**Unmanned survey boat for rivers, ponds and reservoirs**

**Who and why**
- Survey firms measure depth from a manned dinghy. It takes two people, and it can't reach shallow or fouled water.
- They run small fleets, work from open banks and do their own repairs.

**What it must do**
- Run depth lines by itself or under hand control, and turn within its own length.
- Survey at 1.5 m/s for 2 hours; reach at least 2 m/s.
- Carry 8 kg of extra payload and float in 0.2 m of water.
- Take position and depth at the same point in plan, within 20 mm.
- Link to shore by hand control, by data radio to 1 km, and by mobile network.

**Must fit**
- Customer's RTK receiver: 5/8-11 UNC socket, 150 mm across, 1 kg, 12 V.
- 200 kHz transducer: 62 mm head, M20 x 1.5 stem.
- 25.9 V lithium-ion supply, 620 W rated.

**Limits**
- 1,300 x 650 mm in plan, to lie in an estate car; 25 kg ready to run.
- Lifting: 250 N at one side. Towing: 200 N.
- Transport shocks of 5 g; a 50 N sideways knock on the receiver.
- IP67. Afloat even with the hull full of water.
- No gap over 12 mm in front of or behind moving blades.

**Upkeep**
- Battery changed on the bank without tools in 2 minutes.
- Propulsion unit changed with hand tools in 15 minutes, without opening the hull.

**Business**
- 150 boats a year.
- Build cost under EUR 4,000 without receiver and transducer; all tooling under EUR 20,000.

**Maker**
- A small marine equipment firm with a machine shop, fitting bench and test tank. Within reach are suppliers of castings, composites, moulded plastics and rubber, extrusions, sheet metal, printed parts, circuit boards, coatings and marine hardware.

**Design reasoning**

**What the water and the car park ask**

I start with weight. A 25 kg boat hung from one side gives the 250 N lifting case. With 8 kg of payload it may weigh 33 kg and must still float in 0.2 m of water. A 5 g shock turns a 4.3 kg battery into 210 N. A 50 N knock on the receiver, some 200 mm above its foot, gives 10 N m.

A catamaran is the obvious steady platform. For 33 kg, two hulls 1.2 m long at 0.15 m draft and 70% fullness need only be 130 mm wide. That is too narrow for a sealed hatch that a 110 mm wide battery passes, so everything moves into a third box on beams. I choose one hull 564 mm wide: a narrow keel body 122 mm deep, with flat wings beside it. The keel carries battery and transducer low down, and the wings give the width that keeps it upright.

The keel body displaces about 15 litres. Above it, the wings widen the waterplane to 0.44 m², so each further kilogram sinks the boat by 2.3 mm. At 18 kg it draws about 130 mm.

**One skin, two mould halves**

An injection mould of this size would use up the tooling budget several times over. Glass fibre has a cheap mould, but it costs hours per boat and chips on concrete ramps. At 150 a year I rotomould the hull in HDPE with a 4.5 mm wall, in a mould of two halves that part at the knuckle.

Both grips are moulded in. A loose core under each bar would close its hollow, but it costs money and handling in every cycle. Instead a blade of the lower half forms the bar's belly and leaves a walled slot through the wing. The hull stays watertight; the price is some drag and splash. The bar is 24 mm wide and 20 mm high over a free span of about 320 mm. With fixed ends, 250 x 320 / 8 is 10 N m; on a section modulus near 1,000 mm³ that is about 10 MPa. HDPE takes that for a lift, but creeps if the boat is hung up for storage. A boat on a wall hook could come down on someone, so a printed label beside each grip, fused to the deck before anything is fitted, warns against hanging it up.

Moulded HDPE shrinks unevenly, so the deck openings and their insert holes are routed afterwards in one set-up; those of the two raked antennas are drilled in a jig. The deck also creeps under a gasket's push. Rings and plates of 2 mm aluminium therefore back it under both hatches and the mast.

**Steering without a rudder**

One propeller with a rudder needs a servo and a sealed shaft, and can't turn the boat at rest. Two fixed, reversible thrusters 252 mm apart can. One alone gives 60 N x 0.126 m, or 7.6 N m of yaw.

I buy them complete: a flooded brushless motor driving a 76 mm propeller directly. At 3,600 rpm the propeller takes 0.48 N m and the bearings 0.03, against 0.55 rated and 0.8 peak. Running water cools the motor, but 7% is a thin margin on estimated loads: torque and winding heat must be measured in the test tank, and the speed capped if they pass the rating. There is no reducer. Ahead thrust runs through the rotor's cap onto the end of the bearing tube: 60 N on 59 mm² is 1 MPa. The tips reach 100 mm above the keel line, so they stay about 30 mm under water.

Each thruster hangs on a 4 mm aluminium plate held by two M6 screws. Thrust acts 60 mm below the wing, which makes 3.6 N m. The plate's nose bears on the wing 40 mm ahead of the screws, so they see 90 N extra between them. Their inserts sit in blind cored holes, so no screw pierces the skin.

**Depth under position**

The transducer stands directly under the receiver's mast. Its stem makes the only hole below the waterline. A 3 mm EPDM gasket, squeezed to 2.25 mm, and a butyl bed seal it. A turned acetal fairing fills the pocket flush with the sole, so no air collects under the face. A 60 mm hole in the deck, hidden by the mast's flange, lets a box spanner down onto the stem nut.

The mast is a 36 mm aluminium bar, bored for the receiver's lead, on a 144 mm flange. Both are turned, as a casting pattern wouldn't pay at 150 a year. A stainless stud carries the 5/8-11 thread. Three antennas serve the three links.

**Power, heat and leads**

A 25.9 V, 25 Ah pack holds 648 Wh. It stands in the keel under a stock round hatch of 198 mm clear bore; over its rounded corners the pack measures 180 mm. Two rods, a bar and wing nuts hold it. Two motors at 300 W and about 20 W of electronics make the rated 620 W. The peak is 34 A, behind a 50 A fuse and a deck switch that cuts everything.

A fan would need openings, so the hull's skin is the cooler. The controllers lie on the floor of a closed aluminium box, on an aluminium tray, on a cast silicone bed over the wet wings. That path has 0.024 m² at about 75 W/m²K, or 1.8 W/K. An estimated 27 W leaves the tray 15 K above the water, as long as the wings stay wet. At 18 kg they lie only about 7 mm under the surface, so cooling with the bow trimmed down is to be tested.

Eleven plugs on the box's fore wall, all keyed but the three coaxial ones, face an open bay 58 mm long under the stern hatch. The thruster cables leave deck sockets, arch over the transom and pass through a saddle clip, so they need no hole under water. Motor, charge and data sockets have different keys.

**Building it and getting back in**

The grip labels go on first. Inserts, transducer and foam follow, then tray bosses, backings and rivet nuts. Mast and deck fittings follow. The electronics box is built and shut on the bench, lowered through the stern opening, slid aft and plugged in. The battery, hatches, thrusters, antennas and receiver come last.

For repair the box comes out whole: unplug it, free four screws, slide it 44 mm forward and lift it through the 210 x 300 mm frame. A thruster needs its plug, two saddle screws and two M6 screws.

**Check against the brief**

- Plan size: met, 1,157 x 564 mm of the 1,300 x 650 allowed, thrusters included.
- Mass: met on paper. I estimate 18 kg; the pieces as drawn add up to about 20 kg. To be weighed.
- Draft: met by sum, about 150 mm with 8 kg on the heavier figure.
- 8 kg payload: missed for want of fixing points, though met in buoyancy, with about 70 mm of freeboard. Points that leave both hatches free must be added before release. Mast, antennas and grips fill the deck between the hatches, so where the points go, and what shape of payload they suit, has to be worked out with the customer. Trim and heel with it on deck are to be tested.
- Position over depth: met with the boat level, as both share one axis. They stand about 450 mm apart in height, so 2.5 degrees of heel use up the 20 mm; beyond that the depths must be corrected for tilt.
- 2 m/s, and 2 hours at 1.5 m/s: to be tested. Two hours allow 324 W on average, about half of full power.
- Running depth lines by itself and by hand, turning in its own length, and the three links with 1 km by radio: to be tested.
- Receiver, transducer and supply: met, with the threads, voltage and 620 W given.
- Lifting, 250 N: to be tested; about 10 MPa in the bar.
- Towing, 200 N: to be tested. The eye's M6 insert presses on the HDPE with roughly 13 MPa, which makes it the weak link.
- 5 g shock: to be tested; the battery tray reaches about 90 MPa when the pack tips, and the bar over the pack 110 MPa when it is thrown upward.
- 50 N knock: met in the mast and its stud, at about 3 and 14 MPa against yields near 240 and 200; the deck under them is to be tested.
- IP67: to be tested on every hull.
- Afloat when flooded: to be tested without payload, missed with it. Foam gives 10.6 litres, the pack 2.3, the sealed box 2.8, and the hull's 6.5 kg carries itself. That supports about 22 kg, against 18 to 20 empty and up to 28 loaded. At least 9 litres more foam must go in before release, which makes it about 31 kg, a tenth above the estimated load; where it fits between leads and hatches has to be worked out.
- Blade gaps: met, 10 mm at most against 12.
- Battery in 2 minutes, thruster in 15: to be timed.
- Cost and tooling: not costed; both must be worked out against EUR 4,000 and EUR 20,000 before release. The two-half mould without loose cores, stock hatches and thrusters, and cut sheet parts serve them.

Two more weak spots remain. The transducer's face is flush with the sole on which the boat stands ashore, so for now it must be set down on a mat; runners on the sole that keep the face off the ground have to be added. There is also no pump or drain: a leak probe only sends the boat home, and water is sponged out through the hatch.

The model still lacks three things named above: the fixing points for the payload, the extra foam and the runners.

design.py (build123d, millimetres) builds the pieces and their assembly, and ends with product, the parts list, where each made piece names the folder of its shop programs. Its other words: bodies: what moves as one, the first standing still; joins: how the copies of a body hold; joints: a tree, each at 0 in the pose drawn; after: joints that move first; holds_by: the pair that keeps a setting, or hand, or load; stops: copies that meet at the end of a range; cables: drawn only; order: each copy with the way it comes from, and how far; show: about six seconds of the product at work; yearly: how many are made in a year; spec: the ratings, loads, sizes and flows of such a product; aside: pushed off its place meanwhile; drives: what moves each axis; tools: tool points with their payload. Part 1 of 3:

FILE: design.py
"""Unmanned survey boat: a rotomoulded hull, two ducted thrusters, an RTK receiver and an echo sounder."""
import functools
import math

from build123d import *


# Hull
DECK, WALL = 220, 4.5
WING = 122  # underside of the wings beside the keel
CEILING, FLOOR = DECK - WALL, WING + WALL
DECK_LINE = [(89, 0), (109, 82), (150, 138), (238, 201), (300, 228), (365, 246), (430, 254), (560, 259), (745, 262), (900, 264), (1098, 265)]
KNUCKLE = [(-4, 0, 49), (15, 87, 49), (57, 149, 49), (150, 218, 48), (230, 254, 47), (313, 274, 45), (400, 282, 44), (560, 282, 39), (745, 279, 32), (900, 278, 25), (1110, 278, 15)]  # x, y, depth under the deck
CHINE = [(-1, 0, 63), (18, 86, 63), (60, 147, 63), (152, 215, 64), (232, 250, 67), (315, 269, 71), (401, 276, 74), (560, 276, 75), (745, 274, 71), (900, 273, 66), (1106, 272, 59)]
WING_LINE = [(70, 0), (86, 66), (122, 117), (196, 174), (262, 204), (335, 223), (412, 231), (560, 234), (745, 234), (900, 233), (1102, 232)]
HULL_RUN, HULL_BLENDS, QUARTER_R = [0, 80, 150, 260, 340, 420, 500, 650, 830, 980, 1170], (16, 9, 7, 8), (28, 16, 14, 14)
KEEL_ROOT = [(135, 0), (152, 42), (200, 76), (290, 102), (450, 108), (650, 104), (830, 82), (1010, 44)]
KEEL_SOLE = [(215, 0), (224, 31), (254, 59), (320, 75), (450, 77), (640, 73), (790, 52), (920, 28)]
KEEL_RUN, KEEL_BLENDS, HEEL_R = [0, 40, 95, 175, 320, 515, 680, 840], (14, -12), 22
EDGE_R, INNER_R = 6, 2.5
STRAKE_X, STRAKE_Y, STRAKE, STRAKE_H = 640, 178, (640, 24), 4
GRIP_PLAN, GRIP_R, GRIP_DEPTH, GRIP_COVE, GRIP_DRAFT, GRIP_LIP = [(372, 300), (452, 185), (711, 203), (762, 300)], 24, 46, 18, 1, 4  # the starboard hollow
BAR_OUT, BAR_WAIST, BAR_SWEEP_R = [(380, 252), (770, 256)], (595, 230), 875  # the bar's straight outer side, and the crest and radius of its inner one
BAR_DROP, BAR_H, BAR_BELLY, BAR_BLEND, BAR_INNER_R = 8, 20, 11, 3, 3
SCUPPER_PLAY, SCUPPER_SHORT, SCUPPER_R = 2, 1.5, 5  # the slot under the bar: beyond its sides, short of its ends, and its corners
GRIP_LABEL, GRIP_LABEL_AT = (100, 28, 0.5), (625, 167)  # the warning on the deck beside each grip
PAD_H, PLINTH_H = 2, 7
GASKET, SEAT = 1.5, 1.2  # rubber sheet, and what it is squeezed to
SPONGE, SPONGE_SEAT = 3, 2  # the same for the sponge under hatches, mast and switch, which their small screws can squeeze
# The deck's inserts are closed-end rivet nuts with a seal under the head. By screw size: hole, head and its height, bulge, length of thread
RIVET_NUTS, BULGE_H = {3: (5.1, 7, SEAT, 7, 6.5), 4: (6.1, 10, SPONGE_SEAT, 8.5, 7), 6: (9.1, 15, SPONGE_SEAT, 13, 11.5)}, 1.5
INSERT, INSERT_HOLE = (6, 10, 1.5, 14), (9, 18)  # self-tapping inserts: screw, outer thread, its pitch, length; their cored blind holes: diameter, depth to the round end
PIN_GAIN, BOSS_ROOT = 0.3, 0.9  # the skin grows thicker on a hot core pin, and flares at its root

# Deck fittings
EYE_X, EYE_Z, EYE_TILT = 55, 202.1, 27.8
ROUND_X, ROUND_D, ROUND_PCD, ROUND_CUT, ROUND_BORE, ROUND_LID, ROUND_T = 355, 270, 246, 228, 198, 220, 6
ROUND_HINGE, ROUND_LATCH, ROUND_OPEN = (-113, 10.2), 78, 150
STERN_X, STERN_SIZE, STERN_R, STERN_CUT, STERN_CUT_R, STERN_T = 910, (274, 372), 55, (218, 308), 30, 4
STERN_HINGE, STERN_LATCH, STERN_OPEN, STERN_LUGS = (-134.5, 7), 80, 94, (-96, 0, 96)  # the lid stops short of the antennas
BACKING, BACKING_T, BACKING_GAP = (266, 360, 50), 2, 0.5  # four plates make a ring under the stern hatch
ROUND_BACKING_D, BACKING_SLIDE, BACKING_TILT = 260, 1, 15  # the ring under the round hatch: its size, its slots' travel, and its slant on the way in
MAST_X, MAST_D, MAST_TOP = 622, 36, 150
MAST_BORE, MAST_BORE_L, MAST_SLOT_DEPTH = 14, 82, 15  # the cable way drains through the slot
FLANGE_D, FLANGE_T, FLANGE_PCD, FLANGE_BOSS = 144, 5, 122, (42, 2)
ACCESS_D = 60  # under the flange: a box spanner goes straight down onto the transducer's nut
MAST_PILOT, MAST_PCD, MAST_THREAD, TOMMY_HOLE = (12, 4), 25, (16, 2, 20), (4, 8)
MAST_SLOT, MAST_INLET, MAST_SLOT_R = (16, 56, 73), (8, 24, 110), 3.5  # width, length, height of the middle
STUD_BODY, STUD_THREAD = (26, 15), (15.875, 2.309, 15)  # 5/8-11 UNC survey thread
RECEIVER_R = 75
ANTENNAS, ANTENNA_D, ANTENNA_TOP = [(594, 112), (697, 112), (697, -112)], 22, 436
ANTENNA_RAKE, WEDGE_W, WEDGE_H, WEDGE_RAMP = 8.5, 32, 3, (11, 5)  # the aft pair leans aft on moulded wedges: their width, height at the middle, and ramps fore and aft
N_FLANGE, N_HOLES, N_THREAD, N_TAIL, N_HOLE = 25.4, 18.3, 15.875, 12, 12.5  # type N panel socket, 5/8-24
SWITCH_AT, SWITCH_W, SWITCH_HOLES, SWITCH_H, SWITCH_D = (522, 112), 68, 54, 15, 50
PUCK_AT, HOLDER_D, HOLDER_H, HOLDER_SCREWS, PUCK_D, PUCK_SINK, PUCK_SCREWS = (523, -112), 84, 28, 70, 58, 4, 30
SMALL_GLAND_AT, GLAND_AT, VENT_AT = (593, -112), (652, -112), (652, 112)
SOCKET_X, SOCKET_Y, SOCKET_PITCH, SOCKET_W, SOCKET_HOLES, SOCKET_D, SOCKET_TAIL = 1011, 224, 51, 32, 24, 22, 19
SADDLE_Z, SADDLE_HOLES, SADDLE_W, SADDLE_T, SADDLE_R, SADDLE_GAP, CABLE_D = 198, 42, 14, 1, 4, 9.2, 9
PLATE_T, SADDLE_PLATE_T = 3, 4

# Thrusters: z runs aft along the shaft and y up
THRUSTER_X, THRUSTER_Y, THRUSTER_Z = 1086, 126, 62
DUCT_FRONT, DUCT_ENTRY, DUCT_THROAT, DUCT_END = -8, 7, 32.5, 42
DUCT_BORE, DUCT_LIP, DUCT_BELLY, DUCT_TAIL = 39, 44, (48, 3), 41  # radii, and where the largest lies
POD_R, PROP_R, PROP_PITCH, BLADES = 20, 38, 100, 3
BLADE = [(18, 20, 3.4), (26, 28, 2.6), (33, 29, 2), (39, 21, 1.6)]  # radius, chord, thickness
BLADE_Z, HUB_END, CAP_END = 15, 31, 28
GUARD_R, GUARD_Z, ARM_CHORD, ARM_Z = 30, (-7, -2), 10, (-9, 1)  # no gap before or behind the blades is over 10
BASE_FRONT, NOSE_TIP, CABLE_Z, SPOUT_D, SPOUT_TOP, JACKET_END = -28, -52, -20, 14, 22, 11
TUBE_COLLAR, TUBE_END, SHAFT_D, SHAFT_RUN, COLLAR = (13, 3), 22.5, 5, 4.92, (10, 6)
STATOR_D, STATOR_BORE, STACK, ROTOR_D, ROTOR_BORE = 28, 10, 16, 35, 33
PYLON_Z, PYLON_HOLES, PYLON_TAP = 14, (16, 24), 7.5
MOUNT_X, MOUNT_T, MOUNT_SCREWS, MOUNT_R = 1070, 4, 68, 8  # the plate's two screws
MOUNT_SIDE = [(-40, 20), (-10, 46), (10, 46), (50, 16)]

# Inside
POCKET_R, POCKET_H, POCKET_DRAFT, STEM_D, STEM_TOP, SEAT_D, SEAT_H = 40, 29, 3, 20, 58, 56, 8
SPOT_FACE, STEM_GASKET, STEM_SEAT = (44, 0.5), 3, 2.25  # the gasket's seat in the pocket's roof; its sheet, and what half a turn of the nut squeezes it to
SOUNDER_HEAD, SOUNDER_NECK, FAIRING_D, FAIRING_H, FAIRING_R, FAIRING_LIP = (62, 20), 40, 76, 27, 6, (85, 1, 10, 11.3)  # the lip's diameter, edge, height and cove
BOSS_D, BOSS_H, BOSS_HOLE, TRAY_T, TRAY_R = 22, 14, (5, 10), 2, 2
BATTERY, BATTERY_RODS, BATTERY_SCREWS, BATTERY_LIP, BATTERY_PLUG = (150, 110, 152), 150, (168, 56), 26, (58, 33)
ROD_GROOVE, ROD_FLARE, HANDLE_WELL, HANDLE_BRIDGE = 8, (18, 14), (84, 76, 36), (22, 12)
TRAY, TRAY_CORNER, TRAY_WINDOW, TRAY_EAR, TRAY_BOSS_X, TRAY_BOSS_Y = (186, 250), 6, (96, 60, 12), (-87, 28, 148), (-77, 16), 141.5  # an ear's two ends and its edge
BED_T, BED = 2.5, [(89, 123), (-89, 123), (-89, 86), (41, 54), (55, 46)]  # half of the thermal bed, on the flat floor round the keel
BOX_X, BOX, BOX_WALL, RIM_W, BOX_SLIDE = 959, (186, 252, 60.5), 1.5, 14, 44
LID, LID_PITCH, LID_EDGE, LID_POST, LID_SPONGE = (192, 258, 9), (60, 70), 9, 4, 4
RADIO_X, PILOT_X, BOX_ROW, MODULE_EARS = -64, -22, 74, 60
LOGGER, LOGGER_HOLES, BOARD_T = (46, 70), (38, 62), 1.6
LOGGER_PLUGS = {"receiver": (-17, -14), "modem": (-17, 0), "radio": (-17, 14), "autopilot": (0, -30), "sounder": (0, 30), "supply": (17, -12), "deck": (17, 12)}
POWER_X, POWER, POWER_HOLES, STANDOFF_H = 41, (72, 128), (62, 118), 10
POWER_PLUGS = {"battery": (25, 0), "port": (20, -50), "starboard": (20, 50), "12 V": (-29, -12), "5 V": (-29, -40)}
XT60_PITCH, POWER_FUSES = 7.2, [(3, -28), (3, 28)]
LOGGER_LAMP, POWER_LAMP, PIPE_HOLE, PIPE_L = (8, -12.5), (-22, -14), 4, 50
ESC_Y, ESC, ESC_EARS, ESC_PLUGS = 92, (54, 36, 16), 64, {"motor": -20, "signal": -3, "supply": 14}
FOAM_H, SIDE_FOAM, SIDE_FOAM_X, SIDE_FOAM_Y = 93, (195, 46), (384, 668), 155
QUARTER_FOAM, QUARTER_FOAM_AT, STERN_FOAM, STERN_FOAM_X = (190, 54), (865, 204), (30, 156), 1073
KEEL_FOAM, KEEL_FOAM_X = (84, 156, 116), (510, 735)  # width below and above, height
BOW_FOAM, BOW_FOAM_X = [(0, 52), (36, 108), (84, 148), (108, 148)], 116

ON = (Align.CENTER, Align.CENTER, Align.MIN)
UNDER = (Align.CENTER, Align.CENTER, Align.MAX)
UP, AFT = Vector(0, 0, 1), Vector(1, 0, 0)
SIDES = (-1, 1)  # port, starboard
FLIP = Rot(180, 0, 0)


def grid(length, width):
    return [(i * length / 2, j * width / 2) for i in SIDES for j in SIDES]


def circle_of(d, count, start=0):
    return [(d / 2 * math.cos(a), d / 2 * math.sin(a)) for a in (math.radians(start + 360 * k / count) for k in range(count))]


def shifted(points, x, y=0):
    return [(x + a, y + b) for a, b in points]


def on(place, points, z=0):
    return [place * Pos(x, y, z) for x, y in points]


ROUND_SCREWS, FLANGE_SCREWS = circle_of(ROUND_PCD, 10, 18), circle_of(FLANGE_PCD, 4)
BACKING_SCREWS = [(124, 12), (124, 82), (118, 152), (66, 171), (12, 171)]  # one in the corner, and 70 apart at most
STERN_SCREWS = [(i * x, j * y) for i in SIDES for j in SIDES for x, y in BACKING_SCREWS]
SOCKETS = [(SOCKET_X + k * SOCKET_PITCH / 2, s * SOCKET_Y) for k in SIDES for s in SIDES]  # charge, data and the two thrusters
ANTENNA_SCREWS, SOCKET_SCREWS, SWITCH_SCREWS = (grid(pitch, pitch) for pitch in (N_HOLES, SOCKET_HOLES, SWITCH_HOLES))
PUCK_HOLES = [(0, s * HOLDER_SCREWS / 2) for s in SIDES]
DECK_HOLES = {8.5: [SMALL_GLAND_AT], N_HOLE: [ANTENNAS[0], GLAND_AT, VENT_AT], 19.5: SOCKETS}
ROUND_OPENINGS = {"switch": (SWITCH_D + 2, SWITCH_AT), "way to the transducer": (ACCESS_D, (MAST_X, 0)), "round hatch": (ROUND_CUT, (ROUND_X, 0))}
MOUNTS, MOUNT_HOLES = [Pos(MOUNT_X, s * THRUSTER_Y, WING - MOUNT_T) for s in SIDES], [(0, s * MOUNT_SCREWS / 2) for s in SIDES]
TRANSOM_RAKE = math.degrees(math.atan((KNUCKLE[-1][0] - CHINE[-1][0]) / (CHINE[-1][2] - KNUCKLE[-1][2])))
TRANSOM_X = KNUCKLE[-1][0] - (DECK - KNUCKLE[-1][2] - SADDLE_Z) * math.tan(math.radians(TRANSOM_RAKE))
SADDLES = [Pos(TRANSOM_X, s * SOCKET_Y, SADDLE_Z) * Rot(0, 90 + TRANSOM_RAKE, 0) * Rot(0, 0, 90) for s in SIDES]
SADDLE_INSERTS = [at * Pos(k * SADDLE_HOLES / 2, 0, 0) for at in SADDLES for k in SIDES]
EYE = Pos(EYE_X, 0, EYE_Z) * Rot(0, -EYE_TILT, 0)
ANTENNA_SEATS = [Pos(*ANTENNAS[0], DECK), *(Pos(x, y, DECK + WEDGE_H) * Rot(0, ANTENNA_RAKE, 0) for x, y in ANTENNAS[1:])]
WEDGES = ANTENNA_SEATS[1:]

# The deck is moulded plain. Each fitting's opening and the holes of its rivet nuts are routed in one set-up, so shrinkage can't part them; the heads stop the gaskets' squeeze
RIVETED = {3: on(ANTENNA_SEATS[0], ANTENNA_SCREWS) + [p for x, y in SOCKETS for p in on(Pos(x, y, DECK + PAD_H), SOCKET_SCREWS)],
           4: on(Pos(*SWITCH_AT, DECK), SWITCH_SCREWS) + on(Pos(*PUCK_AT, DECK), PUCK_HOLES),
           6: on(Pos(MAST_X, 0, DECK + PAD_H), FLANGE_SCREWS)}
HATCH_RIVETED = on(Pos(STERN_X, 0, DECK + PLINTH_H), STERN_SCREWS) + on(Pos(ROUND_X, 0, DECK + PAD_H), ROUND_SCREWS)  # both hatches take the stern insert, whose grip is deck and backing
RIVET_HOLES = {RIVET_NUTS[d][0]: [(at.position.X, at.position.Y) for at in places + HATCH_RIVETED * (d == 4)] for d, places in RIVETED.items()}
# The holes in the wedges and the transom are drilled in a jig, square to their faces
JIG_RIVETED = {3: [p for at in WEDGES for p in on(at, ANTENNA_SCREWS)], 4: SADDLE_INSERTS}
JIG_HOLES = {RIVET_NUTS[d][0]: places for d, places in JIG_RIVETED.items()} | {N_HOLE: WEDGES}
# Tow eye and thrusters have inserts that are screwed flush into cored blind holes: no hole passes the skin there
FLUSH = [EYE, *(p * FLIP for at in MOUNTS for p in on(at, MOUNT_HOLES, MOUNT_T))]


# The hull's skin: half lines from stem to transom, joined by flat strips and rolled blends

def stations(half, run, corner, count):
    """Points and tangents along a half line and round its stern corner."""
    x, y, z = half[-1]
    side = [*half[:-1], (x - corner, y, z)]
    line = Edge.make_spline([Vector(a, -b, c) for a, b, c in side[:0:-1]] + [Vector(p) for p in side], parameters=[-u for u in run[:0:-1]] + run)
    curve = line.geom_adaptor()
    out = [(Vector(curve.Value(u)), Vector(curve.DN(u, 1)).normalized()) for u in (run[-1] * k / count for k in range(count + 1))]
    heading = math.atan2(out[-1][1].Y, out[-1][1].X)
    centre = out[-1][0] + Vector(math.sin(heading), -math.cos(heading)) * corner
    return out + [(centre + Vector(-math.sin(a), math.cos(a)) * corner, Vector(math.cos(a), math.sin(a))) for a in ((heading - math.pi / 2) / 2, -math.pi / 2)]


def ring(half):
    other = [Vector(p.X, -p.Y, p.Z) for p in half]
    side = other[-3:0:-1] + half[:-2]
    line, across = Edge.make_spline(side, parameters=list(range(len(side)))), Vector(0, -1, 0)
    return Wire([line, Edge.make_spline(half[-3:], tangents=[line % 1, across]), Edge.make_line(half[-1], other[-1]), Edge.make_spline(other[:-4:-1], tangents=[across, line % 0])])


def strakes(lines, radii, below, above, wall):
    """The faces through the lines, lowest first, lying `wall` inside them, and the lowest and highest rim. A negative radius is a cove."""
    blends = []
    for k, (line, r) in enumerate(zip(lines, radii)):
        arcs = []
        for i, (p, along) in enumerate(line):
            a = (p - lines[k - 1][i][0]).cross(along).normalized() if k else below
            b = (lines[k + 1][i][0] - p).cross(along).normalized() if k + 1 < len(lines) else above
            centre, turn = p - (a + b) * (r / (1 + a.dot(b))), math.acos(a.dot(b))
            arcs.append([centre + (a * math.sin(turn * (1 - s / 4)) + b * math.sin(turn * s / 4)).normalized() * (r - wall) for s in range(5)])
        blends.append([ring(list(half)) for half in zip(*arcs)])
    skins = [Shell.make_loft(rings) for rings in blends] + [Shell.make_loft([a[-1], b[0]], ruled=True) for a, b in zip(blends, blends[1:])]
    return [f for s in skins for f in s.faces()], blends[0][0], blends[-1][-1]


@functools.cache
def bare_hull(wall):
    lines = [[(x, y, WING) for x, y in WING_LINE], *([(x, y, DECK - d) for x, y, d in line] for line in (CHINE, KNUCKLE)), [(x, y, DECK) for x, y in DECK_LINE]]
    topsides, wing, deck = strakes([stations(line, HULL_RUN, corner, 30) for line, corner in zip(lines, QUARTER_R)], HULL_BLENDS, -UP, UP, wall)
    keel, sole, root = strakes([stations([(x, y, z) for x, y in line], KEEL_RUN, HEEL_R, 28) for line, z in ((KEEL_SOLE, 0), (KEEL_ROOT, WING))], KEEL_BLENDS, -UP, -UP, wall)
    return Solid(Shell([*topsides, *keel, Face(deck), Face(sole), Face(wing, [root])])).fix()


def seams(lines, *solids):
    """Those edges in which the solids' skins meet."""
    return [e for e in lines if all(solid.shell().distance_to(e @ 0.5) < 0.01 for solid in solids)]


def grip_outline(grown):
    with BuildSketch() as outline:
        Polygon(*GRIP_PLAN, align=None)
        fillet(vertices().sort_by(Axis.Y)[:2], GRIP_R)
        if grown:
            offset(amount=grown, kind=Kind.INTERSECTION)
    return outline.sketch


def bar_outline(grown):
    (fore, fore_y), (aft, aft_y) = BAR_OUT
    with BuildSketch() as outline:
        Polygon((fore, 0), (aft, 0), (aft, aft_y + grown), (fore, fore_y + grown), align=None)
        with Locations((BAR_WAIST[0], BAR_WAIST[1] - BAR_SWEEP_R)):
            Circle(BAR_SWEEP_R - grown, mode=Mode.SUBTRACT)
    return outline.sketch


@functools.cache
def grip_hollow(wall):
    """The room for the hand round the starboard bar, which is moulded hollow, in one with the hull."""
    plan, ends, bar_plan, slot_plan = grip_outline(wall), grip_outline(wall - SCUPPER_SHORT), bar_outline(-wall), bar_outline(SCUPPER_PLAY + wall)
    with BuildPart() as bar:
        with BuildSketch(Plane.XY.offset(DECK - BAR_DROP - wall)):
            add(bar_plan)
        extrude(amount=2 * wall - BAR_H)
        for level, r in ((-1, BAR_INNER_R if wall else EDGE_R), (0, BAR_BELLY - wall)):
            fillet(edges().group_by(Axis.Z)[level].sort_by(SortBy.LENGTH)[-2:], r)
    # The mould has no loose cores: a blade of its bottom half forms the bar's belly, and leaves this scupper in the hollow's floor
    with BuildPart() as scupper:
        with BuildSketch():
            add(slot_plan)
            add(ends, mode=Mode.INTERSECT)
            fillet(vertices(), SCUPPER_R + wall)
        extrude(amount=DECK)
    with BuildPart() as hollow:
        with BuildSketch(Plane.XY.offset(DECK - GRIP_DEPTH - wall)):
            add(plan)
        extrude(amount=2 * GRIP_DEPTH, taper=-GRIP_DRAFT)
        bowl = fillet(edges().group_by(Axis.Z)[0].sort_by(Axis.Y)[:-1], GRIP_COVE + wall)
        add(scupper.part)
        fillet(seams(edges(), bowl, scupper.part), INNER_R if wall else EDGE_R)
        add(bar.part, mode=Mode.SUBTRACT)
        fillet(seams(edges(), bowl, bar.part), BAR_BLEND + wall)
    return hollow.part


def core_pin(wall):
    """The round-ended pin that cores an insert's hole; with a wall, the boss that the skin grows over it."""
    d, length = INSERT_HOLE
    r = d / 2 + (wall and wall + PIN_GAIN)
    with BuildPart() as body:
        with BuildSketch(Plane.XZ):
            with BuildLine():
                root = [(r + BOSS_ROOT + 1, 1), (r + BOSS_ROOT + 1, 1 - wall), (r, -wall - BOSS_ROOT)] if wall else [(r, 1)]
                Polyline((0, -length - r), (0, 1), *root, (r, -length))
                RadiusArc((r, -length), (0, -length - r), r)
            make_face()
        revolve(axis=Axis.Z)
    return body.part


@functools.cache
def hull_skin(wall=0):
    """The hull as one solid; with a wall, the room inside it."""
    bare, hollow, pin = bare_hull(wall), grip_hollow(wall), core_pin(wall)
    pads = [(ROUND_X, 0, ROUND_D + 6, 0, 0), (MAST_X, 0, FLANGE_D + 6, 0, 0), *((SOCKET_X, s * (SOCKET_Y - 6), SOCKET_PITCH + SOCKET_W + 18, SOCKET_W + 26, 6) for s in SIDES)]
    with BuildPart() as skin:
        add(bare)
        for grip in (hollow, hollow.mirror(Plane.XZ)):
            add(grip, mode=Mode.SUBTRACT)
            fillet(seams(skin.edges(Select.LAST).sort_by(SortBy.LENGTH, reverse=True), grip, bare), GRIP_LIP / 2 if wall else GRIP_LIP)
        # Low pads under the round hatch, the mast and the stern sockets
        for x, y, length, width, r in pads:
            for height, grown in ((-0.5, 12), (PAD_H, 0)):
                with BuildSketch(Plane((x, y, DECK - wall + height))):
                    grown -= 0.4 * wall
                    if width:
                        RectangleRounded(length + grown, width + grown, r + grown / 2)
                    else:
                        Circle((length + grown) / 2)
            loft()
        # Wedges under the two raked antennas
        for at in WEDGES:
            width, (fore, aft) = WEDGE_W - 0.4 * wall, WEDGE_RAMP
            with BuildSketch(Plane((at.position.X + (aft - fore) / 2, at.position.Y, DECK - wall - 0.5))):
                RectangleRounded(width + fore + aft, width + 2 * fore, fore + aft)
            with BuildSketch(Plane(at).offset(-wall)):
                RectangleRounded(width, width, aft)
            loft()
        # Plinth of the stern hatch, with a long ramp forward
        for height, forward, grown in ((-0.5, 12, 28), (PLINTH_H, 0, 0)):
            with BuildSketch(Plane((STERN_X - forward / 2, 0, DECK - wall + height))):
                grown += 8 - 0.5 * wall
                RectangleRounded(STERN_SIZE[0] + forward + grown, STERN_SIZE[1] + grown, STERN_R + grown / 2)
        loft()
        # A strake stiffens each wing
        for s in SIDES:
            for depth, grown in ((-0.5, 26), (STRAKE_H, 0)):
                with BuildSketch(Plane((STRAKE_X, s * STRAKE_Y, WING + wall - depth))):
                    SlotOverall(*(size + grown - 0.34 * wall for size in STRAKE))
            loft()
        # Pocket that the transducer and its fairing fill flush with the sole
        with Locations((MAST_X, 0, -1)):
            Cone(POCKET_R + wall, POCKET_R + wall - (POCKET_H + wall + 1) * math.tan(math.radians(POCKET_DRAFT)), POCKET_H + wall + 1, align=ON, mode=Mode.SUBTRACT)
        mouth, *_, roof = skin.edges(Select.LAST).filter_by(GeomType.CIRCLE).sort_by(Axis.Z)
        fillet(roof, EDGE_R + wall)
        fillet(edges().filter_by(GeomType.CIRCLE).sort_by_distance(mouth @ 0.5)[0], EDGE_R + 2 - wall)
        with Locations(*FLUSH):
            add(pin, mode=Mode.SUBTRACT)
    return skin.part


def make_hull():
    outside, room = hull_skin(), hull_skin(WALL)
    with BuildPart() as hull:
        add(outside)
        add(room, mode=Mode.SUBTRACT)
        with BuildSketch(Plane.XY.offset(CEILING - 1)):
            with Locations((STERN_X, 0)):
                RectangleRounded(*STERN_CUT, STERN_CUT_R)
            for d, at in ROUND_OPENINGS.values():
                with Locations(at):
                    Circle(d / 2)
            for d, points in (DECK_HOLES | RIVET_HOLES).items():
                with Locations(*points):
                    Circle(d / 2)
        extrude(amount=PLINTH_H + WALL + 2, mode=Mode.SUBTRACT)
        for d, places in JIG_HOLES.items():
            with Locations(*places):
                Cylinder(d / 2, 3 * WALL, mode=Mode.SUBTRACT)
        with Locations((MAST_X, 0, POCKET_H + SPOT_FACE[1])):  # the stem's hole, and its gasket's seat faced flat
            Cylinder(STEM_D / 2 + 0.25, 3 * WALL, mode=Mode.SUBTRACT)
            Cylinder(SPOT_FACE[0] / 2, WALL, align=UNDER, mode=Mode.SUBTRACT)
    return hull.part


# Shapes that several pieces share

def turned(points):
    """A body of revolution about z through (radius, z) points."""
    with BuildPart() as body:
        with BuildSketch(Plane.XZ):
            Polygon(*points, align=None)
        revolve(axis=Axis.Z)
    return body.part


def hexagon(across_flats, z, height, sides=6):
    with BuildPart() as body:
        with BuildSketch(Plane.XY.offset(z)):
            RegularPolygon(across_flats / 2, sides, major_radius=False)
        extrude(amount=height)
    return body.part


def plate(thickness, length, width, r, holes=(), window=None):
    """A flat piece with round corners (a disc without a width), holes as (d, points) and a window as (length, width, r)."""
    with BuildPart() as body:
        with BuildSketch():
            if width:
                RectangleRounded(length, width, r)
            else:
                Circle(length / 2)
            if window:
                RectangleRounded(*window, mode=Mode.SUBTRACT)
            for d, points in holes:
                with Locations(*points):
                    Circle(d / 2, mode=Mode.SUBTRACT)
        extrude(amount=thickness)
    return body.part


def countersunk(d, z, length):
    """The room for an ISO 10642 screw whose head is flush at z."""
    r, clear = 1.12 * d, {3: 1.7, 4: 2.25}[d]
    return turned([(0, z - length), (clear, z - length), (clear, z - r + clear), (r, z), (r, z + 1), (0, z + 1)])


CENTRE = [(0, 0)]


# Standard parts

def screw(head, d, length, key):
    """A shank under a head of (radius, z) points, with a hexagon socket of that size or a cross recess."""
    body, top = turned([(0, -length), (0.4 * d, -length), (d / 2, 0.1 * d - length), *head, (0, head[-1][1])]), head[-1][1]
    socket = hexagon(key, top - d / 2, d) if key else None
    with BuildPart() as part:
        add(body)
        if key:
            add(socket, mode=Mode.SUBTRACT)
        else:
            with Locations((0, 0, top)):
                Box(0.9 * d, 0.2 * d, 0.4 * d, align=UNDER, mode=Mode.SUBTRACT)
                Box(0.2 * d, 0.9 * d, 0.4 * d, align=UNDER, mode=Mode.SUBTRACT)
    return part.part


def make_cap_screw(d, length):
    r, key = {3: (2.75, 2.5), 4: (3.5, 3), 6: (5, 5)}[d]
    return screw([(d / 2, 0), (r, 0), (r, 0.9 * d), (r - 0.1 * d, d)], d, length, key)


def make_pan_screw(d, length):
    r, h = {3: (2.8, 2.4), 4: (4, 3.1)}[d]
    return screw([(d / 2, 0), (r, 0), (r, 0.45 * h), (0.85 * r, 0.8 * h), (0.58 * r, h)], d, length, 0)


def make_flat_screw(d, length):
    return screw([(d / 2, -0.62 * d), (1.12 * d, 0)], d, length, {3: 2, 4: 2.5}[d])


def make_sleeve(bore, d, z0, z1):
    """Washers, stand-offs, heat-set inserts; without a bore, pins and rods."""
    return turned([(bore / 2, z0), (d / 2, z0), (d / 2, z1), (bore / 2, z1)])


def make_nut(d, across_flats, height):
    body = hexagon(across_flats, 0, height)
    with BuildPart() as nut:
        add(body)
        Cylinder(d / 2, height, align=ON, mode=Mode.SUBTRACT)
    return nut.part


def make_clinch_nut(d):
    shank, body, height = {3: (4.2, 6.3, 1.5), 6: (8.7, 11, 4)}[d]
    return turned([(d / 2, -0.9), (shank / 2, -0.9), (shank / 2, 0), (body / 2, 0), (body / 2, height), (d / 2, height)])


def make_wing_nut():
    with BuildPart() as nut:
        Cone(6, 4.5, 8, align=ON)
        with BuildSketch(Plane.YZ):
            Polygon((-5, 1), (5, 1), (16, 10), (14, 16), (9, 15), (4, 7), (-4, 7), (-9, 15), (-14, 16), (-16, 10), align=None)
        extrude(amount=1.2, both=True)
        Cylinder(3, 8, align=ON, mode=Mode.SUBTRACT)
    return nut.part


def make_insert():
    # Its cutting slot is not drawn
    d, outer, pitch, length = INSERT
    return turned([(d / 2, -length), (outer / 2 - pitch / 2, -length), (outer / 2, pitch - length), (outer / 2, 0), (d / 2, 0)])


def make_rivet_nut(d, grip):
    # As set: the knurled shank has swollen in its hole, and bulged behind it
    hole, head, rise, bulge, tapped = RIVET_NUTS[d]
    start, bore = -grip - BULGE_H, d / 2 + 0.15
    return turned([(0, start - tapped - 1), (hole / 2 - 0.6, start - tapped - 1), (hole / 2 - 0.1, start - tapped - 0.5), (hole / 2 - 0.1, start), (bulge / 2, start), (bulge / 2, -grip), (hole / 2, -grip), (hole / 2, 0),
                   (head / 2, 0), (head / 2, rise), (bore, rise), (bore, start), (d / 2, start), (d / 2, start - tapped), (0, start - tapped)])


def make_lock_nut():
    body, collar = make_nut(3, 5.5, 2.4), make_sleeve(3, 5.2, 2.4, 4)
    with BuildPart() as nut:
        add([body, collar])
    return nut.part


def make_o_ring(bore, cord):
    with BuildPart() as ring:
        Torus((bore + cord) / 2, cord / 2)
    return ring.part


def make_tow_eye():
    with BuildPart() as eye:
        Cone(7.5, 5, 5, align=ON)
        Cylinder(3, 18, align=UNDER)
        with Locations((0, 0, 15)):
            Torus(10.5, 2.6, rotation=(90, 0, 0))
    return eye.part


def make_grip_label():
    # Warns against hanging the boat up by its grips, as the bars creep; its print is not drawn
    length, width, thickness = GRIP_LABEL
    return plate(thickness, length, width, 4)


# Gaskets: the big ones go round the rivet nuts' heads, and the rings lie between them, snug on the fittings' tails

FLANGE_ROOM = {d: head + 0.5 for d, (_, head, *_) in RIVET_NUTS.items()}


def make_round_gasket():
    return plate(SPONGE, ROUND_D - 2, 0, 0, [(ROUND_CUT, CENTRE), (FLANGE_ROOM[4], ROUND_SCREWS)])


def make_round_backing():
    # The hatch's rivet nuts clamp it under the deck's cut edge, which it holds up against the gasket. Their slots are radial, as the deck grows more with heat than the ring
    width = RIVET_NUTS[4][0] + 0.2
    with BuildPart() as backing:
        with BuildSketch():
            Circle(ROUND_BACKING_D / 2)
            Circle(ROUND_CUT / 2 + 1, mode=Mode.SUBTRACT)
            for x, y in ROUND_SCREWS:
                with Locations((x, y)):
                    SlotCenterToCenter(BACKING_SLIDE, width, rotation=math.degrees(math.atan2(y, x)), mode=Mode.SUBTRACT)
        extrude(amount=BACKING_T)
    return backing.part


def make_stern_gasket():
    return plate(SPONGE, STERN_SIZE[0] - 8, STERN_SIZE[1] - 8, STERN_R - 4, [(FLANGE_ROOM[4], STERN_SCREWS)], (*STERN_CUT, STERN_CUT_R))


def make_stern_backing():
    # The rivet nuts clamp it under the deck's cut edge. Between two screws, sponge of 80 kPa then parts frame and deck by 0.2, and stays squeezed by 27%
    with BuildPart() as backing:
        with BuildSketch():
            RectangleRounded(*BACKING)
            RectangleRounded(*(size + 2 for size in STERN_CUT), STERN_CUT_R + 1, mode=Mode.SUBTRACT)
            with Locations((BACKING_GAP / 2, BACKING_GAP / 2)):
                Rectangle(*BACKING[:2], align=(Align.MIN, Align.MIN), mode=Mode.INTERSECT)
            with Locations(*BACKING_SCREWS):
                Circle(RIVET_NUTS[4][0] / 2 + 0.1, mode=Mode.SUBTRACT)
        extrude(amount=BACKING_T)
    return backing.part


def make_mast_gasket():
    return plate(SPONGE, FLANGE_D - 1, 0, 0, [(FLANGE_ROOM[6], FLANGE_SCREWS)])


def make_mast_backing():
    # The mast's rivet nuts clamp it under the deck, which it holds up against the gasket between the four screws
    return plate(BACKING_T, FLANGE_D, 0, 0, [(ACCESS_D + 2, CENTRE), (RIVET_NUTS[6][0] + 0.2, FLANGE_SCREWS)])


def make_switch_gasket():
    return plate(SPONGE, SWITCH_W - 2, 0, 0, [(SWITCH_D, CENTRE)])


def make_antenna_gasket():
    return plate(GASKET, N_TAIL + 6, 0, 0, [(N_TAIL, CENTRE)])


def make_socket_gasket():
    return plate(GASKET, SOCKET_TAIL + 7, 0, 0, [(SOCKET_TAIL, CENTRE)])


def make_transducer_gasket():
    return plate(STEM_GASKET, STEM_D + 14, 0, 0, [(STEM_D, CENTRE)])


# Round hatch: a stock unit; z = 0 is the underside of its flange

ROUND_LEDGE, ROUND_SPIGOT, ROUND_LID_Z, ROUND_TOP, HANDLE_Z = -1, -9, 2, 7, 4.5
STRAP_Y, STRAP_W, LUG_W = 52, 16, 11
# Both lids close on a sponge tube that is stuck in the frame's groove: soft enough for one latch, and deep enough to follow the lid's bow
SEAL_D, SEAL_WALL, SEAL_GROOVE, ROUND_SEAL_D, STERN_SEAL_OUT = 7, 0.9, 9, 210, 4
ROUND_SEAL_H, STERN_SEAL_H = 4, 3.6  # what the shut lids squeeze it to
# Each latch spindle has an O-ring in a groove, squeezed by 20%
ROUND_SPINDLE, STERN_SPINDLE, SPINDLE_PLAY, SPINDLE_CORD, SPINDLE_GROOVE, SPINDLE_SEAL_Z, TONGUE_T = 10, 12, 0.1, 1.5, (1.1, 2), -4, 6
ROUND_SEAL_Z = ROUND_LID_Z - ROUND_SEAL_H


def make_round_frame():
    hx, hz = ROUND_HINGE
    r, lid = ROUND_D / 2, ROUND_LID / 2 + 1
    body = turned([(ROUND_BORE / 2, ROUND_SPIGOT), (ROUND_CUT / 2 - 2, ROUND_SPIGOT), (ROUND_CUT / 2 - 1, 0), (r, 0), (r, ROUND_T - 3), (r - 2, ROUND_T - 1), (r - 6, ROUND_T), (lid, ROUND_T), (lid, ROUND_LEDGE), (ROUND_BORE / 2, ROUND_LEDGE)])
    sink, way = countersunk(4, ROUND_T, ROUND_T), Vector(math.cos(math.radians(ROUND_OPEN)), math.sin(math.radians(ROUND_OPEN)))
    heel = Vector(hx, hz) + Vector(-way.Y, way.X) * 4
    with BuildPart() as frame:
        add(body)
        with BuildSketch(Plane.XY.offset(ROUND_LEDGE)):
            Circle((ROUND_SEAL_D + SEAL_GROOVE) / 2)
            Circle((ROUND_SEAL_D - SEAL_GROOVE) / 2, mode=Mode.SUBTRACT)
        extrude(amount=ROUND_SEAL_Z - ROUND_LEDGE, mode=Mode.SUBTRACT)
        for s in SIDES:
            with BuildSketch(Plane.XZ.offset(s * (STRAP_Y + (STRAP_W + LUG_W) / 2 + 0.3))):
                with Locations((hx, hz)):
                    Circle(4)
                    Rectangle(8, hz - 2, align=(Align.CENTER, Align.MAX))
            extrude(amount=LUG_W / 2, both=True)
            # The open lid's strap lies on this wedge
            with BuildSketch(Plane.XZ.offset(s * (STRAP_Y - 1))):
                tip = heel + way * 8
                Polygon((heel.X, heel.Y), (tip.X, tip.Y), (tip.X - 1, tip.Y), (tip.X - 1, 3), (heel.X, 3), align=None)
            extrude(amount=4, both=True)
        with Locations((hx, 0, hz)):
            Cylinder(1.5, ROUND_D, rotation=(90, 0, 0), mode=Mode.SUBTRACT)
        with Locations(*ROUND_SCREWS):
            add(sink, mode=Mode.SUBTRACT)
    return frame.part


def make_round_seal():
    with BuildPart() as seal:
        with Locations((0, 0, ROUND_SEAL_Z + SEAL_D / 2)):
            Torus(ROUND_SEAL_D / 2, SEAL_D / 2)
            Torus(ROUND_SEAL_D / 2, SEAL_D / 2 - SEAL_WALL, mode=Mode.SUBTRACT)
    return seal.part


def handle_outline(play):
    """The T-handle from above, about its pivot."""
    with BuildSketch() as outline:
        with Locations((-20, 0)):
            Rectangle(45 + 2 * play, 17 + 2 * play)
        with Locations((-42, 0)):
            RectangleRounded(14 + 2 * play, 56 + 2 * play, 5 + play)
    return outline.sketch


def make_round_lid():
    hx, hz = ROUND_HINGE
    r, recess = ROUND_LID / 2, handle_outline(1.5)
    body = turned([(0, ROUND_LID_Z), (r, ROUND_LID_Z), (r, ROUND_TOP - 1), (r - 1.5, ROUND_TOP), (0, ROUND_TOP)])
    with BuildPart() as lid:
        add(body)
        with Locations((ROUND_LATCH - 28, 0, ROUND_LID_Z)):
            Box(76, 66, 4, align=UNDER)
        with Locations((ROUND_LATCH, 0, ROUND_LID_Z)):
            Cylinder(12, ROUND_LID_Z - ROUND_SPIGOT - 0.2, align=UNDER)
        for s in SIDES:
            with BuildSketch(Plane.XZ.offset(s * STRAP_Y)):
                Polygon((hx, hz + 4), (hx, hz - 3.8), (hx + 40, hz - 3.8), (hx + 40, ROUND_TOP), (hx + 10, hz + 4), align=None)
                with Locations((hx, hz)):
                    Circle(3.8)
                    Circle(1.6, mode=Mode.SUBTRACT)
            extrude(amount=STRAP_W / 2, both=True)
        with BuildSketch(Plane((ROUND_LATCH, 0, ROUND_LID_Z - 0.5))):
            add(recess)
            Circle(11.5)
            with Locations((-50, 0)):
                Circle(13)
        extrude(amount=10, mode=Mode.SUBTRACT)
        with Locations((ROUND_LATCH, 0, 0)):
            Cylinder(ROUND_SPINDLE / 2 + SPINDLE_PLAY, 30, mode=Mode.SUBTRACT)
    return lid.part


def cam_ramps(z):
    """What is cut from a latch tongue's two edges, so that it draws the lid down onto its seal."""
    with BuildPart() as ramps:
        with BuildSketch(Plane((13, 0, z), x_dir=(0, 1, 0), z_dir=(1, 0, 0))):
            Polygon((1.5, 0), (10, -3.5), (10, 0), align=None)
            mirror(about=Plane.YZ)
        extrude(amount=20)
    return ramps.part


def spindle_groove(d):
    depth, width = SPINDLE_GROOVE
    return make_sleeve(d - 2 * depth, d + 1, SPINDLE_SEAL_Z - width / 2, SPINDLE_SEAL_Z + width / 2)


def make_spindle_seal(d):
    return make_o_ring(d - 2 * SPINDLE_GROOVE[0], SPINDLE_CORD)


def make_round_cam():
    groove = spindle_groove(ROUND_SPINDLE)
    with BuildPart() as cam:
        with BuildSketch(Plane.XY.offset(ROUND_SPIGOT)):
            with Locations((11, 0)):
                RectangleRounded(38, 18, 4)
        extrude(amount=-TONGUE_T)
        add(cam_ramps(ROUND_SPIGOT), mode=Mode.SUBTRACT)
        with Locations((0, 0, ROUND_SPIGOT)):
            Cylinder(ROUND_SPINDLE / 2, ROUND_LID_Z - ROUND_SPIGOT - 0.5, align=ON)
        add(groove, mode=Mode.SUBTRACT)
        with Locations((0, 0, ROUND_LID_Z - 0.5)):
            Cylinder(6, ROUND_TOP - ROUND_LID_Z + 0.5, align=ON)
        with Locations((0, 0, ROUND_TOP)):
            Hole(4, 0.6)
        with Locations((0, 0, HANDLE_Z)):
            Cylinder(1.25, 16.6, rotation=(90, 0, 0))
    return cam.part


def make_t_handle():
    outline, half = handle_outline(0), ROUND_TOP - HANDLE_Z
    with BuildPart() as handle:
        extrude(outline, amount=half, both=True)
        fillet(edges().group_by(Axis.X)[-1].filter_by(Axis.Y), half - 0.1)
        Box(16, 12.4, 10, mode=Mode.SUBTRACT)
        Cylinder(1.35, 20, rotation=(90, 0, 0), mode=Mode.SUBTRACT)
    return handle.part


# Stern hatch: a stock unit; z = 0 is the underside of its flange

STERN_SPIGOT, STERN_LID_Z, STERN_RIM, STERN_TOP, STERN_BORDER, RECESS_Z, WELL_Z = -8, 4.5, 9.5, 11, 24, 2, -3
HEEL_Y, HEEL_W, STERN_LUG_W, LEVER_L, LEVER_AT, TREAD_PITCH = 48, 20, 40, 48, 225, 5
STERN_SEAL_Z = 2.5  # the floor of the frame's groove; the lid has a groove over it


def stern_strip(width, height):
    """A strip along the line of the stern lid's seal."""
    outer, inner = ((*(size + 2 * out for size in STERN_CUT), STERN_CUT_R + out) for out in (STERN_SEAL_OUT + width / 2, STERN_SEAL_OUT - width / 2))
    return plate(height, *outer, window=inner)


def make_stern_frame():
    hx, hz = STERN_HINGE
    length, width = STERN_CUT
    sink, way = countersunk(4, STERN_T, STERN_T), Vector(-math.cos(math.radians(STERN_OPEN)), -math.sin(math.radians(STERN_OPEN)))
    face, groove = Vector(hx, hz) + Vector(-way.Y, way.X), stern_strip(SEAL_GROOVE, STERN_T)
    with BuildPart() as frame:
        with BuildSketch():
            RectangleRounded(*STERN_SIZE, STERN_R)
        extrude(amount=STERN_T)
        with BuildSketch():
            RectangleRounded(length - 2, width - 2, STERN_CUT_R - 1)
        extrude(amount=STERN_SPIGOT)
        with BuildSketch():
            RectangleRounded(length - 8, width - 8, STERN_CUT_R - 4)
        extrude(amount=10, both=True, mode=Mode.SUBTRACT)
        with Locations((0, 0, STERN_SEAL_Z)):
            add(groove, mode=Mode.SUBTRACT)
        for y in STERN_LUGS:
            with BuildSketch(Plane.XZ.offset(y)):
                with Locations((hx, hz)):
                    Circle(2.5)
                    Rectangle(5, 4, align=(Align.CENTER, Align.MAX))
                    Circle(1.25, mode=Mode.SUBTRACT)
            extrude(amount=STERN_LUG_W / 2, both=True)
        # The open lid's heels stop in these notches
        for s in SIDES:
            with BuildSketch(Plane.XZ.offset(s * HEEL_Y)):
                low = face + way * 9
                Polygon((face.X, face.Y), (hx - 5, face.Y), (hx - 5, low.Y), (low.X, low.Y), align=None)
            extrude(amount=HEEL_W / 2 + 0.5, both=True, mode=Mode.SUBTRACT)
        with Locations(*STERN_SCREWS):
            add(sink, mode=Mode.SUBTRACT)
    return frame.part


def make_stern_seal():
    with BuildSketch(Plane.XY.offset(SEAL_D / 2)) as line:
        RectangleRounded(*(size + 2 * STERN_SEAL_OUT for size in STERN_CUT), STERN_CUT_R + STERN_SEAL_OUT)
    path = line.sketch.wire()
    with BuildPart() as seal:
        for r, mode in ((SEAL_D / 2, Mode.ADD), (SEAL_D / 2 - SEAL_WALL, Mode.SUBTRACT)):
            with BuildSketch(Plane(path @ 0, z_dir=path % 0)):
                Circle(r)
            sweep(path=path, mode=mode)
    return seal.part


def recess_outline(grown):
    """The fan that the lever sweeps, about its pivot."""
    reach = LEVER_L * math.sqrt(0.5)
    with BuildSketch() as outline:
        with BuildLine():
            Polyline((-reach, -reach), (0, 0), (-reach, reach))
            ThreePointArc((-reach, reach), (-LEVER_L, 0), (-reach, -reach))
        make_face()
        offset(amount=17 + grown)
    return outline.sketch


def make_stern_lid():
    hx, hz = STERN_HINGE
    length, width = STERN_SIZE
    boss, recess, well, margin = (recess_outline(grown) for grown in (3, 0, -3, 6))
    groove = stern_strip(SEAL_GROOVE, STERN_SEAL_H)
    with BuildPart() as tread:
        with BuildSketch(Plane.XZ.rotated((0, 0, -35))):
            with Locations((0, STERN_TOP)), GridLocations(TREAD_PITCH, 1, 69, 1):
                Polygon((-2.2, 0.1), (0, -0.25), (2.2, 0.1), align=None)
        extrude(amount=width, both=True)
        with BuildSketch():
            RectangleRounded(length - 2 * STERN_BORDER - 6, width - 2 * STERN_BORDER - 6, STERN_R - STERN_BORDER - 3)
            with Locations((STERN_LATCH, 0)):
                add(margin, mode=Mode.SUBTRACT)
        extrude(amount=2 * STERN_TOP, mode=Mode.INTERSECT)
    with BuildPart() as lid:
        for z, inset in ((STERN_LID_Z, 1.5), (STERN_LID_Z + 1.5, 0), (STERN_RIM - 1, 0), (STERN_RIM, 1), (STERN_TOP, STERN_BORDER)):
            with BuildSketch(Plane.XY.offset(z)):
                RectangleRounded(length - 2 * inset, width - 2 * inset, STERN_R - inset)
        loft(ruled=True)
        add(tread.part, mode=Mode.SUBTRACT)
        with Locations((0, 0, STERN_SEAL_Z)):
            add(groove, mode=Mode.SUBTRACT)
        with BuildSketch(Plane((STERN_LATCH, 0, STERN_LID_Z))):
            add(boss)
        extrude(amount=WELL_Z - 3 - STERN_LID_Z)
        with Locations((STERN_LATCH, 0, STERN_LID_Z)):
            Cylinder(11, STERN_LID_Z - STERN_SPIGOT - 0.2, align=UNDER)
            Cylinder(STERN_SPINDLE / 2 + SPINDLE_PLAY, 40, mode=Mode.SUBTRACT)
        with BuildSketch(Plane((STERN_LATCH, 0, RECESS_Z))):
            add(recess)
        extrude(amount=20, mode=Mode.SUBTRACT)
        # A step lower, the well for the fingertips
        with BuildSketch(Plane((STERN_LATCH, 0, WELL_Z))):
            add(well)
            Circle(15, mode=Mode.SUBTRACT)
        extrude(amount=20, mode=Mode.SUBTRACT)
        with Locations(*((hx, y, hz) for y in STERN_LUGS)):
            Box(9, STERN_LUG_W + 1, 10, mode=Mode.SUBTRACT)
        with Locations(*((hx - 3.5, s * HEEL_Y, hz - 1) for s in SIDES)):
            Box(6, HEEL_W, 2.5, align=ON)
        with Locations((hx, 0, hz)):
            Cylinder(1.35, width, rotation=(90, 0, 0), mode=Mode.SUBTRACT)
    return lid.part

def make_stern_latch():
    groove = spindle_groove(STERN_SPINDLE)
    with BuildPart() as latch:
        with BuildSketch(Plane.XY.offset(RECESS_Z)):
            Circle(15.5)
            with Locations(Rot(0, 0, LEVER_AT) * Pos(LEVER_L / 2 + 4, -7)):
                SlotCenterToCenter(LEVER_L - 2, 16)
        extrude(amount=STERN_TOP - RECESS_Z - 1)
        fillet(edges().group_by(Axis.Z)[-1], 1.5)
        with Locations((0, 0, RECESS_Z)):
            Cylinder(STERN_SPINDLE / 2, RECESS_Z - STERN_SPIGOT, align=UNDER)
        add(groove, mode=Mode.SUBTRACT)
        with BuildSketch(Plane.XY.offset(STERN_SPIGOT)):
            with Locations((10, 0)):
                RectangleRounded(37, 18, 4)
        extrude(amount=-TONGUE_T)
        add(cam_ramps(STERN_SPIGOT), mode=Mode.SUBTRACT)
    return latch.part


# Mast, receiver and antennas

MAST_FOOT = DECK + PAD_H + SPONGE_SEAT + FLANGE_T + FLANGE_BOSS[1]
MAST_L = round(DECK + MAST_TOP - MAST_FOOT)
MAST_SCREWS = circle_of(MAST_PCD, 4, 45)
FLANGE_PROFILE = [(MAST_PILOT[0] / 2, 0), (FLANGE_D / 2 - 0.5, 0), (FLANGE_D / 2, 0.5), (FLANGE_D / 2, FLANGE_T - 1), (FLANGE_D / 2 - 1, FLANGE_T), (FLANGE_BOSS[0] / 2 + 1, FLANGE_T),
                  (FLANGE_BOSS[0] / 2 - 1, FLANGE_T + FLANGE_BOSS[1]), (MAST_PILOT[0] / 2 + 0.7, FLANGE_T + FLANGE_BOSS[1]), (MAST_PILOT[0] / 2, FLANGE_T + FLANGE_BOSS[1] - 0.7)]
MAST_NOSE_R, MAST_TAP_L, MAST_SCREW_L = 4, 24, (12, 16)  # thread and drill depths


def drill_point(d):
    return d / 2 / math.tan(math.radians(59))


def make_mast_flange():
    body, sink = turned(FLANGE_PROFILE), countersunk(4, 0, 10).rotate(Axis.X, 180)
    with BuildPart() as flange:
        add(body)
        with Locations(*FLANGE_SCREWS):
            Cylinder(3.3, 20, mode=Mode.SUBTRACT)
        with Locations(*MAST_SCREWS):
            add(sink, mode=Mode.SUBTRACT)
    return flange.part


def make_mast():
    r, pilot, depth, bore = MAST_D / 2, MAST_PILOT[0] / 2 - 0.025, MAST_PILOT[1], MAST_BORE / 2
    thread, floor = MAST_THREAD[0] / 2, MAST_L - MAST_BORE_L
    body = turned([(0, -depth), (pilot - 0.5, -depth), (pilot, 0.5 - depth), (pilot, 0), (r, 0), (r, MAST_L), (thread, MAST_L), (thread, MAST_L - MAST_TAP_L), (bore, MAST_L - MAST_TAP_L), (bore, floor), (0, floor - drill_point(MAST_BORE))])
    tapped = turned([(0, 0), (2, 0), (2, MAST_SCREW_L[0]), (1.65, MAST_SCREW_L[0]), (1.65, MAST_SCREW_L[1]), (0, MAST_SCREW_L[1] + drill_point(3.3))])
    with BuildPart() as mast:
        add(body)
        fillet(edges().group_by(Axis.Z)[-1].sort_by(SortBy.RADIUS)[-1], MAST_NOSE_R)
        with Locations(*MAST_SCREWS):
            add(tapped, mode=Mode.SUBTRACT)
        # The receiver's lead goes in forward and comes out to port
        for plane, (width, length, z) in ((Plane.XZ, MAST_SLOT), (Plane.YZ.rotated((0, 0, 180)), MAST_INLET)):
            with BuildSketch(plane.offset(r - MAST_SLOT_DEPTH)):
                with Locations((0, z)):
                    RectangleRounded(width, length, MAST_SLOT_R)
            extrude(amount=MAST_D, mode=Mode.SUBTRACT)
    return mast.part


STUD_RELIEFS = ((13, 4), (12.6, 4))  # diameter and width, below and above the body


def make_mast_stud():
    (low, _, low_l), (top, _, top_l), r, h = MAST_THREAD, STUD_THREAD, STUD_BODY[0] / 2, STUD_BODY[1]
    (a, a_w), (b, b_w) = STUD_RELIEFS
    body = turned([(0, -low_l), (low / 2 - 1.5, -low_l), (low / 2, 1.5 - low_l), (low / 2, -a_w), (a / 2, -a_w), (a / 2, 0), (r - 0.5, 0), (r, 0.5), (r, h - 0.5), (r - 0.5, h),
                   (b / 2, h), (b / 2, h + b_w), (top / 2, h + b_w), (top / 2, h + top_l - 1.6), (top / 2 - 1.6, h + top_l), (0, h + top_l)])
    d, depth = TOMMY_HOLE
    drilled = turned([(0, -1), (d / 2, -1), (d / 2, depth), (0, depth + drill_point(d))])
    with BuildPart() as stud:
        add(body)
        with Locations(Pos(0, r, h / 2) * Rot(90, 0, 0)):  # for a pin spanner
            add(drilled, mode=Mode.SUBTRACT)
    return stud.part


RECEIVER_SEAM, BUMPER_H, PANEL_W, PANEL_Y, PANEL_Z, RECEIVER_PORT = 63, 2.5, 64, 58, 35, (-39, -7, 2)


def make_receiver_base():
    r = RECEIVER_R
    with BuildPart() as base:
        with BuildSketch(Plane.XZ):
            with BuildLine():
                Polyline((0, RECEIVER_SEAM), (0, 16), (STUD_THREAD[0] / 2, 16), (STUD_THREAD[0] / 2, 0), (15, 0), (18, 11), (48, 15))
                Spline((48, 15), (55, 22), (59, 39), (64, 50), (r - 1, 57))
                Polyline((r - 1, 57), (r - 1, RECEIVER_SEAM), (0, RECEIVER_SEAM))
            make_face()
        revolve(axis=Axis.Z)
        # The keypad's panel lies between two seams, and a facet runs back from each
        with BuildSketch(Plane.XY.offset(PANEL_Z - 16)):
            Polygon((0, -PANEL_Y), (PANEL_W / 2 + 2, -PANEL_Y), (50, -34), (50, -10), (0, -10), align=None)
            mirror(about=Plane.YZ)
        extrude(amount=36)
        with Locations((0, -PANEL_Y, PANEL_Z)), GridLocations(PANEL_W, 1, 2, 1):
            Box(0.8, 1.6, 33, mode=Mode.SUBTRACT)
        with BuildSketch(Plane.XZ.offset(PANEL_Y - 1)):
            with Locations((0, PANEL_Z - 2)):
                RectangleRounded(38, 19, 3)
        extrude(amount=10, mode=Mode.SUBTRACT)
        with Locations(RECEIVER_PORT):  # data and power plug
            Cylinder(5, 16, align=ON)
    return base.part


def make_receiver_keypad():
    with BuildPart() as keypad:
        with BuildSketch():
            RectangleRounded(37.6, 18.6, 2.8)
        extrude(amount=1.2)
        with BuildSketch(Plane.XY.offset(1.2)):
            with Locations((-1, 0)):
                RectangleRounded(20, 12, 3)
                RectangleRounded(15, 7, 2, mode=Mode.SUBTRACT)
            with Locations((14, 0)), GridLocations(1, 5, 1, 3):
                Circle(1.4)
        extrude(amount=0.6)
    return keypad.part


def make_receiver_bumper():
    return make_sleeve(2 * RECEIVER_R - 10, 2 * RECEIVER_R, 0, BUMPER_H)


def make_receiver_dome():
    r = RECEIVER_R
    with BuildPart() as dome:
        with BuildSketch(Plane.XZ):
            with BuildLine():
                Polyline((0, 20), (0, -BUMPER_H), (r - 5, -BUMPER_H), (r - 5, 0), (r - 0.3, 0), (r - 0.3, 5))
                RadiusArc((r - 0.3, 5), (r - 4, 9), -4)
                Polyline((r - 4, 9), (r - 11, 10.5), (r - 14, 14))
                RadiusArc((r - 14, 14), (r - 19, 17), -7)
                RadiusArc((r - 19, 17), (0, 20), -530)
            make_face()
        revolve(axis=Axis.Z)
        with PolarLocations(r - 16, 32), Locations(Pos(0, 0, 17) * Rot(0, 113, 0)):
            Cone(1.2, 3.6, 17, mode=Mode.SUBTRACT)
    return dome.part


N_PLATE, FERRULE_Z, FERRULE_L, CAP_L = 2, 6, 48, 20
ROD_L = ANTENNA_TOP - 2 - FERRULE_Z - FERRULE_L


def make_antenna_socket():
    flange = plate(N_PLATE, N_FLANGE, N_FLANGE, 2, [(3.2, ANTENNA_SCREWS)])
    with BuildPart() as socket:
        add(flange)
        Cylinder(N_THREAD / 2, FERRULE_Z + 10, align=ON)
        Cylinder(N_TAIL / 2, 12, align=UNDER)
        Cylinder(3, 18, align=UNDER)
    return socket.part


def make_antenna_ferrule():
    r = ANTENNA_D / 2
    return turned([(0, 10), (N_THREAD / 2, 10), (N_THREAD / 2, 0), (r - 2, 0), (r - 1, 1), (r - 1, 14), (r - 2.5, 14), (r - 2.5, 16), (r, 16.5), (r, 27), (r - 0.7, 27.5), (r, 28), (r, FERRULE_L), (r - 2, FERRULE_L), (r - 2, FERRULE_L + 12), (0, FERRULE_L + 12)])


def make_antenna_rod():
    return make_sleeve(ANTENNA_D - 4, ANTENNA_D, 0, ROD_L)


def make_antenna_cap():
    r = ANTENNA_D / 2
    return turned([(0, 0), (r, 0), (r, 2 - CAP_L), (r + 2.5, 2 - CAP_L), (r + 2.5, 0.5), (r + 1, 2), (0, 2)])


# Switch, puck, glands and stern sockets

SWITCH_STUDS, SWITCH_STUD_Z = 26, -38


def make_switch_body():
    with BuildPart() as body:
        with BuildSketch():
            RectangleRounded(SWITCH_W, SWITCH_W, 4)
        extrude(amount=SWITCH_H)
        fillet(edges().group_by(Axis.Z)[-1], 1.5)
        Cylinder(SWITCH_D / 2, 28, align=UNDER)
        with GridLocations(SWITCH_STUDS, 1, 2, 1):
            Cylinder(4, 46, align=UNDER)
            Cylinder(7, 35, align=UNDER)
        with Locations((0, 0, SWITCH_H)):
            Hole(6.1, 12)
            with Locations((0, 0, -12)):
                Cylinder(8.5, 3.5, align=ON, mode=Mode.SUBTRACT)
            with Locations(*SWITCH_SCREWS):
                CounterBoreHole(2.25, 4.3, 2.5)
    return body.part


def make_switch_knob():
    with BuildPart() as knob:
        Cylinder(SWITCH_D / 2, 9, align=ON)
        fillet(edges().group_by(Axis.Z)[-1], 3)
        for z, width in ((8, 36), (13, 30), (21, 31)):
            with BuildSketch(Plane.XY.offset(z)):
                Ellipse(SWITCH_D / 2 - 1.5, width / 2)
        loft()
        with Locations((0, 0, 21)):
            Hole(14, 0.6)
        Cylinder(6, 12, align=UNDER)
        with Locations((0, 0, -12)):
            Cylinder(8, 3.1, align=ON)
    return knob.part


PUCK_TAPS = [(s * PUCK_SCREWS / 2, 0) for s in SIDES]
HOLDER_HOLLOW, HOLDER_STEP, HOLDER_R = (54, 18), (81, RIVET_NUTS[4][2]), 2  # the step stands on the rivet nuts' heads


def make_puck_holder():
    r, pocket, (hollow, depth), (step, rise) = HOLDER_D / 2, PUCK_D / 2 + 0.25, HOLDER_HOLLOW, HOLDER_STEP
    body = turned([(0, depth), (hollow / 2, depth), (hollow / 2, rise), (step / 2, rise), (step / 2, 0), (r, 0), (r, HOLDER_H), (pocket, HOLDER_H), (pocket, HOLDER_H - PUCK_SINK), (0, HOLDER_H - PUCK_SINK)])
    sink = countersunk(4, HOLDER_H, HOLDER_H)
    with BuildPart() as holder:
        add(body)
        fillet(edges().group_by(Axis.Z)[-1].sort_by(SortBy.RADIUS)[-1], HOLDER_R)
        with Locations(*PUCK_HOLES):
            add(sink, mode=Mode.SUBTRACT)
        with Locations(*PUCK_TAPS):
            Cylinder(1.7, HOLDER_H, align=ON, mode=Mode.SUBTRACT)
    return holder.part


def make_puck():
    r = PUCK_D / 2
    with BuildPart() as puck:
        with BuildSketch(Plane.XZ):
            with BuildLine():
                Polyline((0, 20), (0, 0), (r, 0), (r, 7), (r - 1.5, 9), (r - 4, 9.5))
                Spline((r - 4, 9.5), (r - 9, 16.5), (0, 20), tangents=((-0.3, 1), (-1, 0)))
            make_face()
        revolve(axis=Axis.Z)
        with Locations((r, 0, 7)):
            Cylinder(2.6, 12, rotation=(0, 90, 0))
        with Locations(*PUCK_TAPS):
            Cylinder(1.5, 7.5, align=ON, mode=Mode.SUBTRACT)
    return puck.part
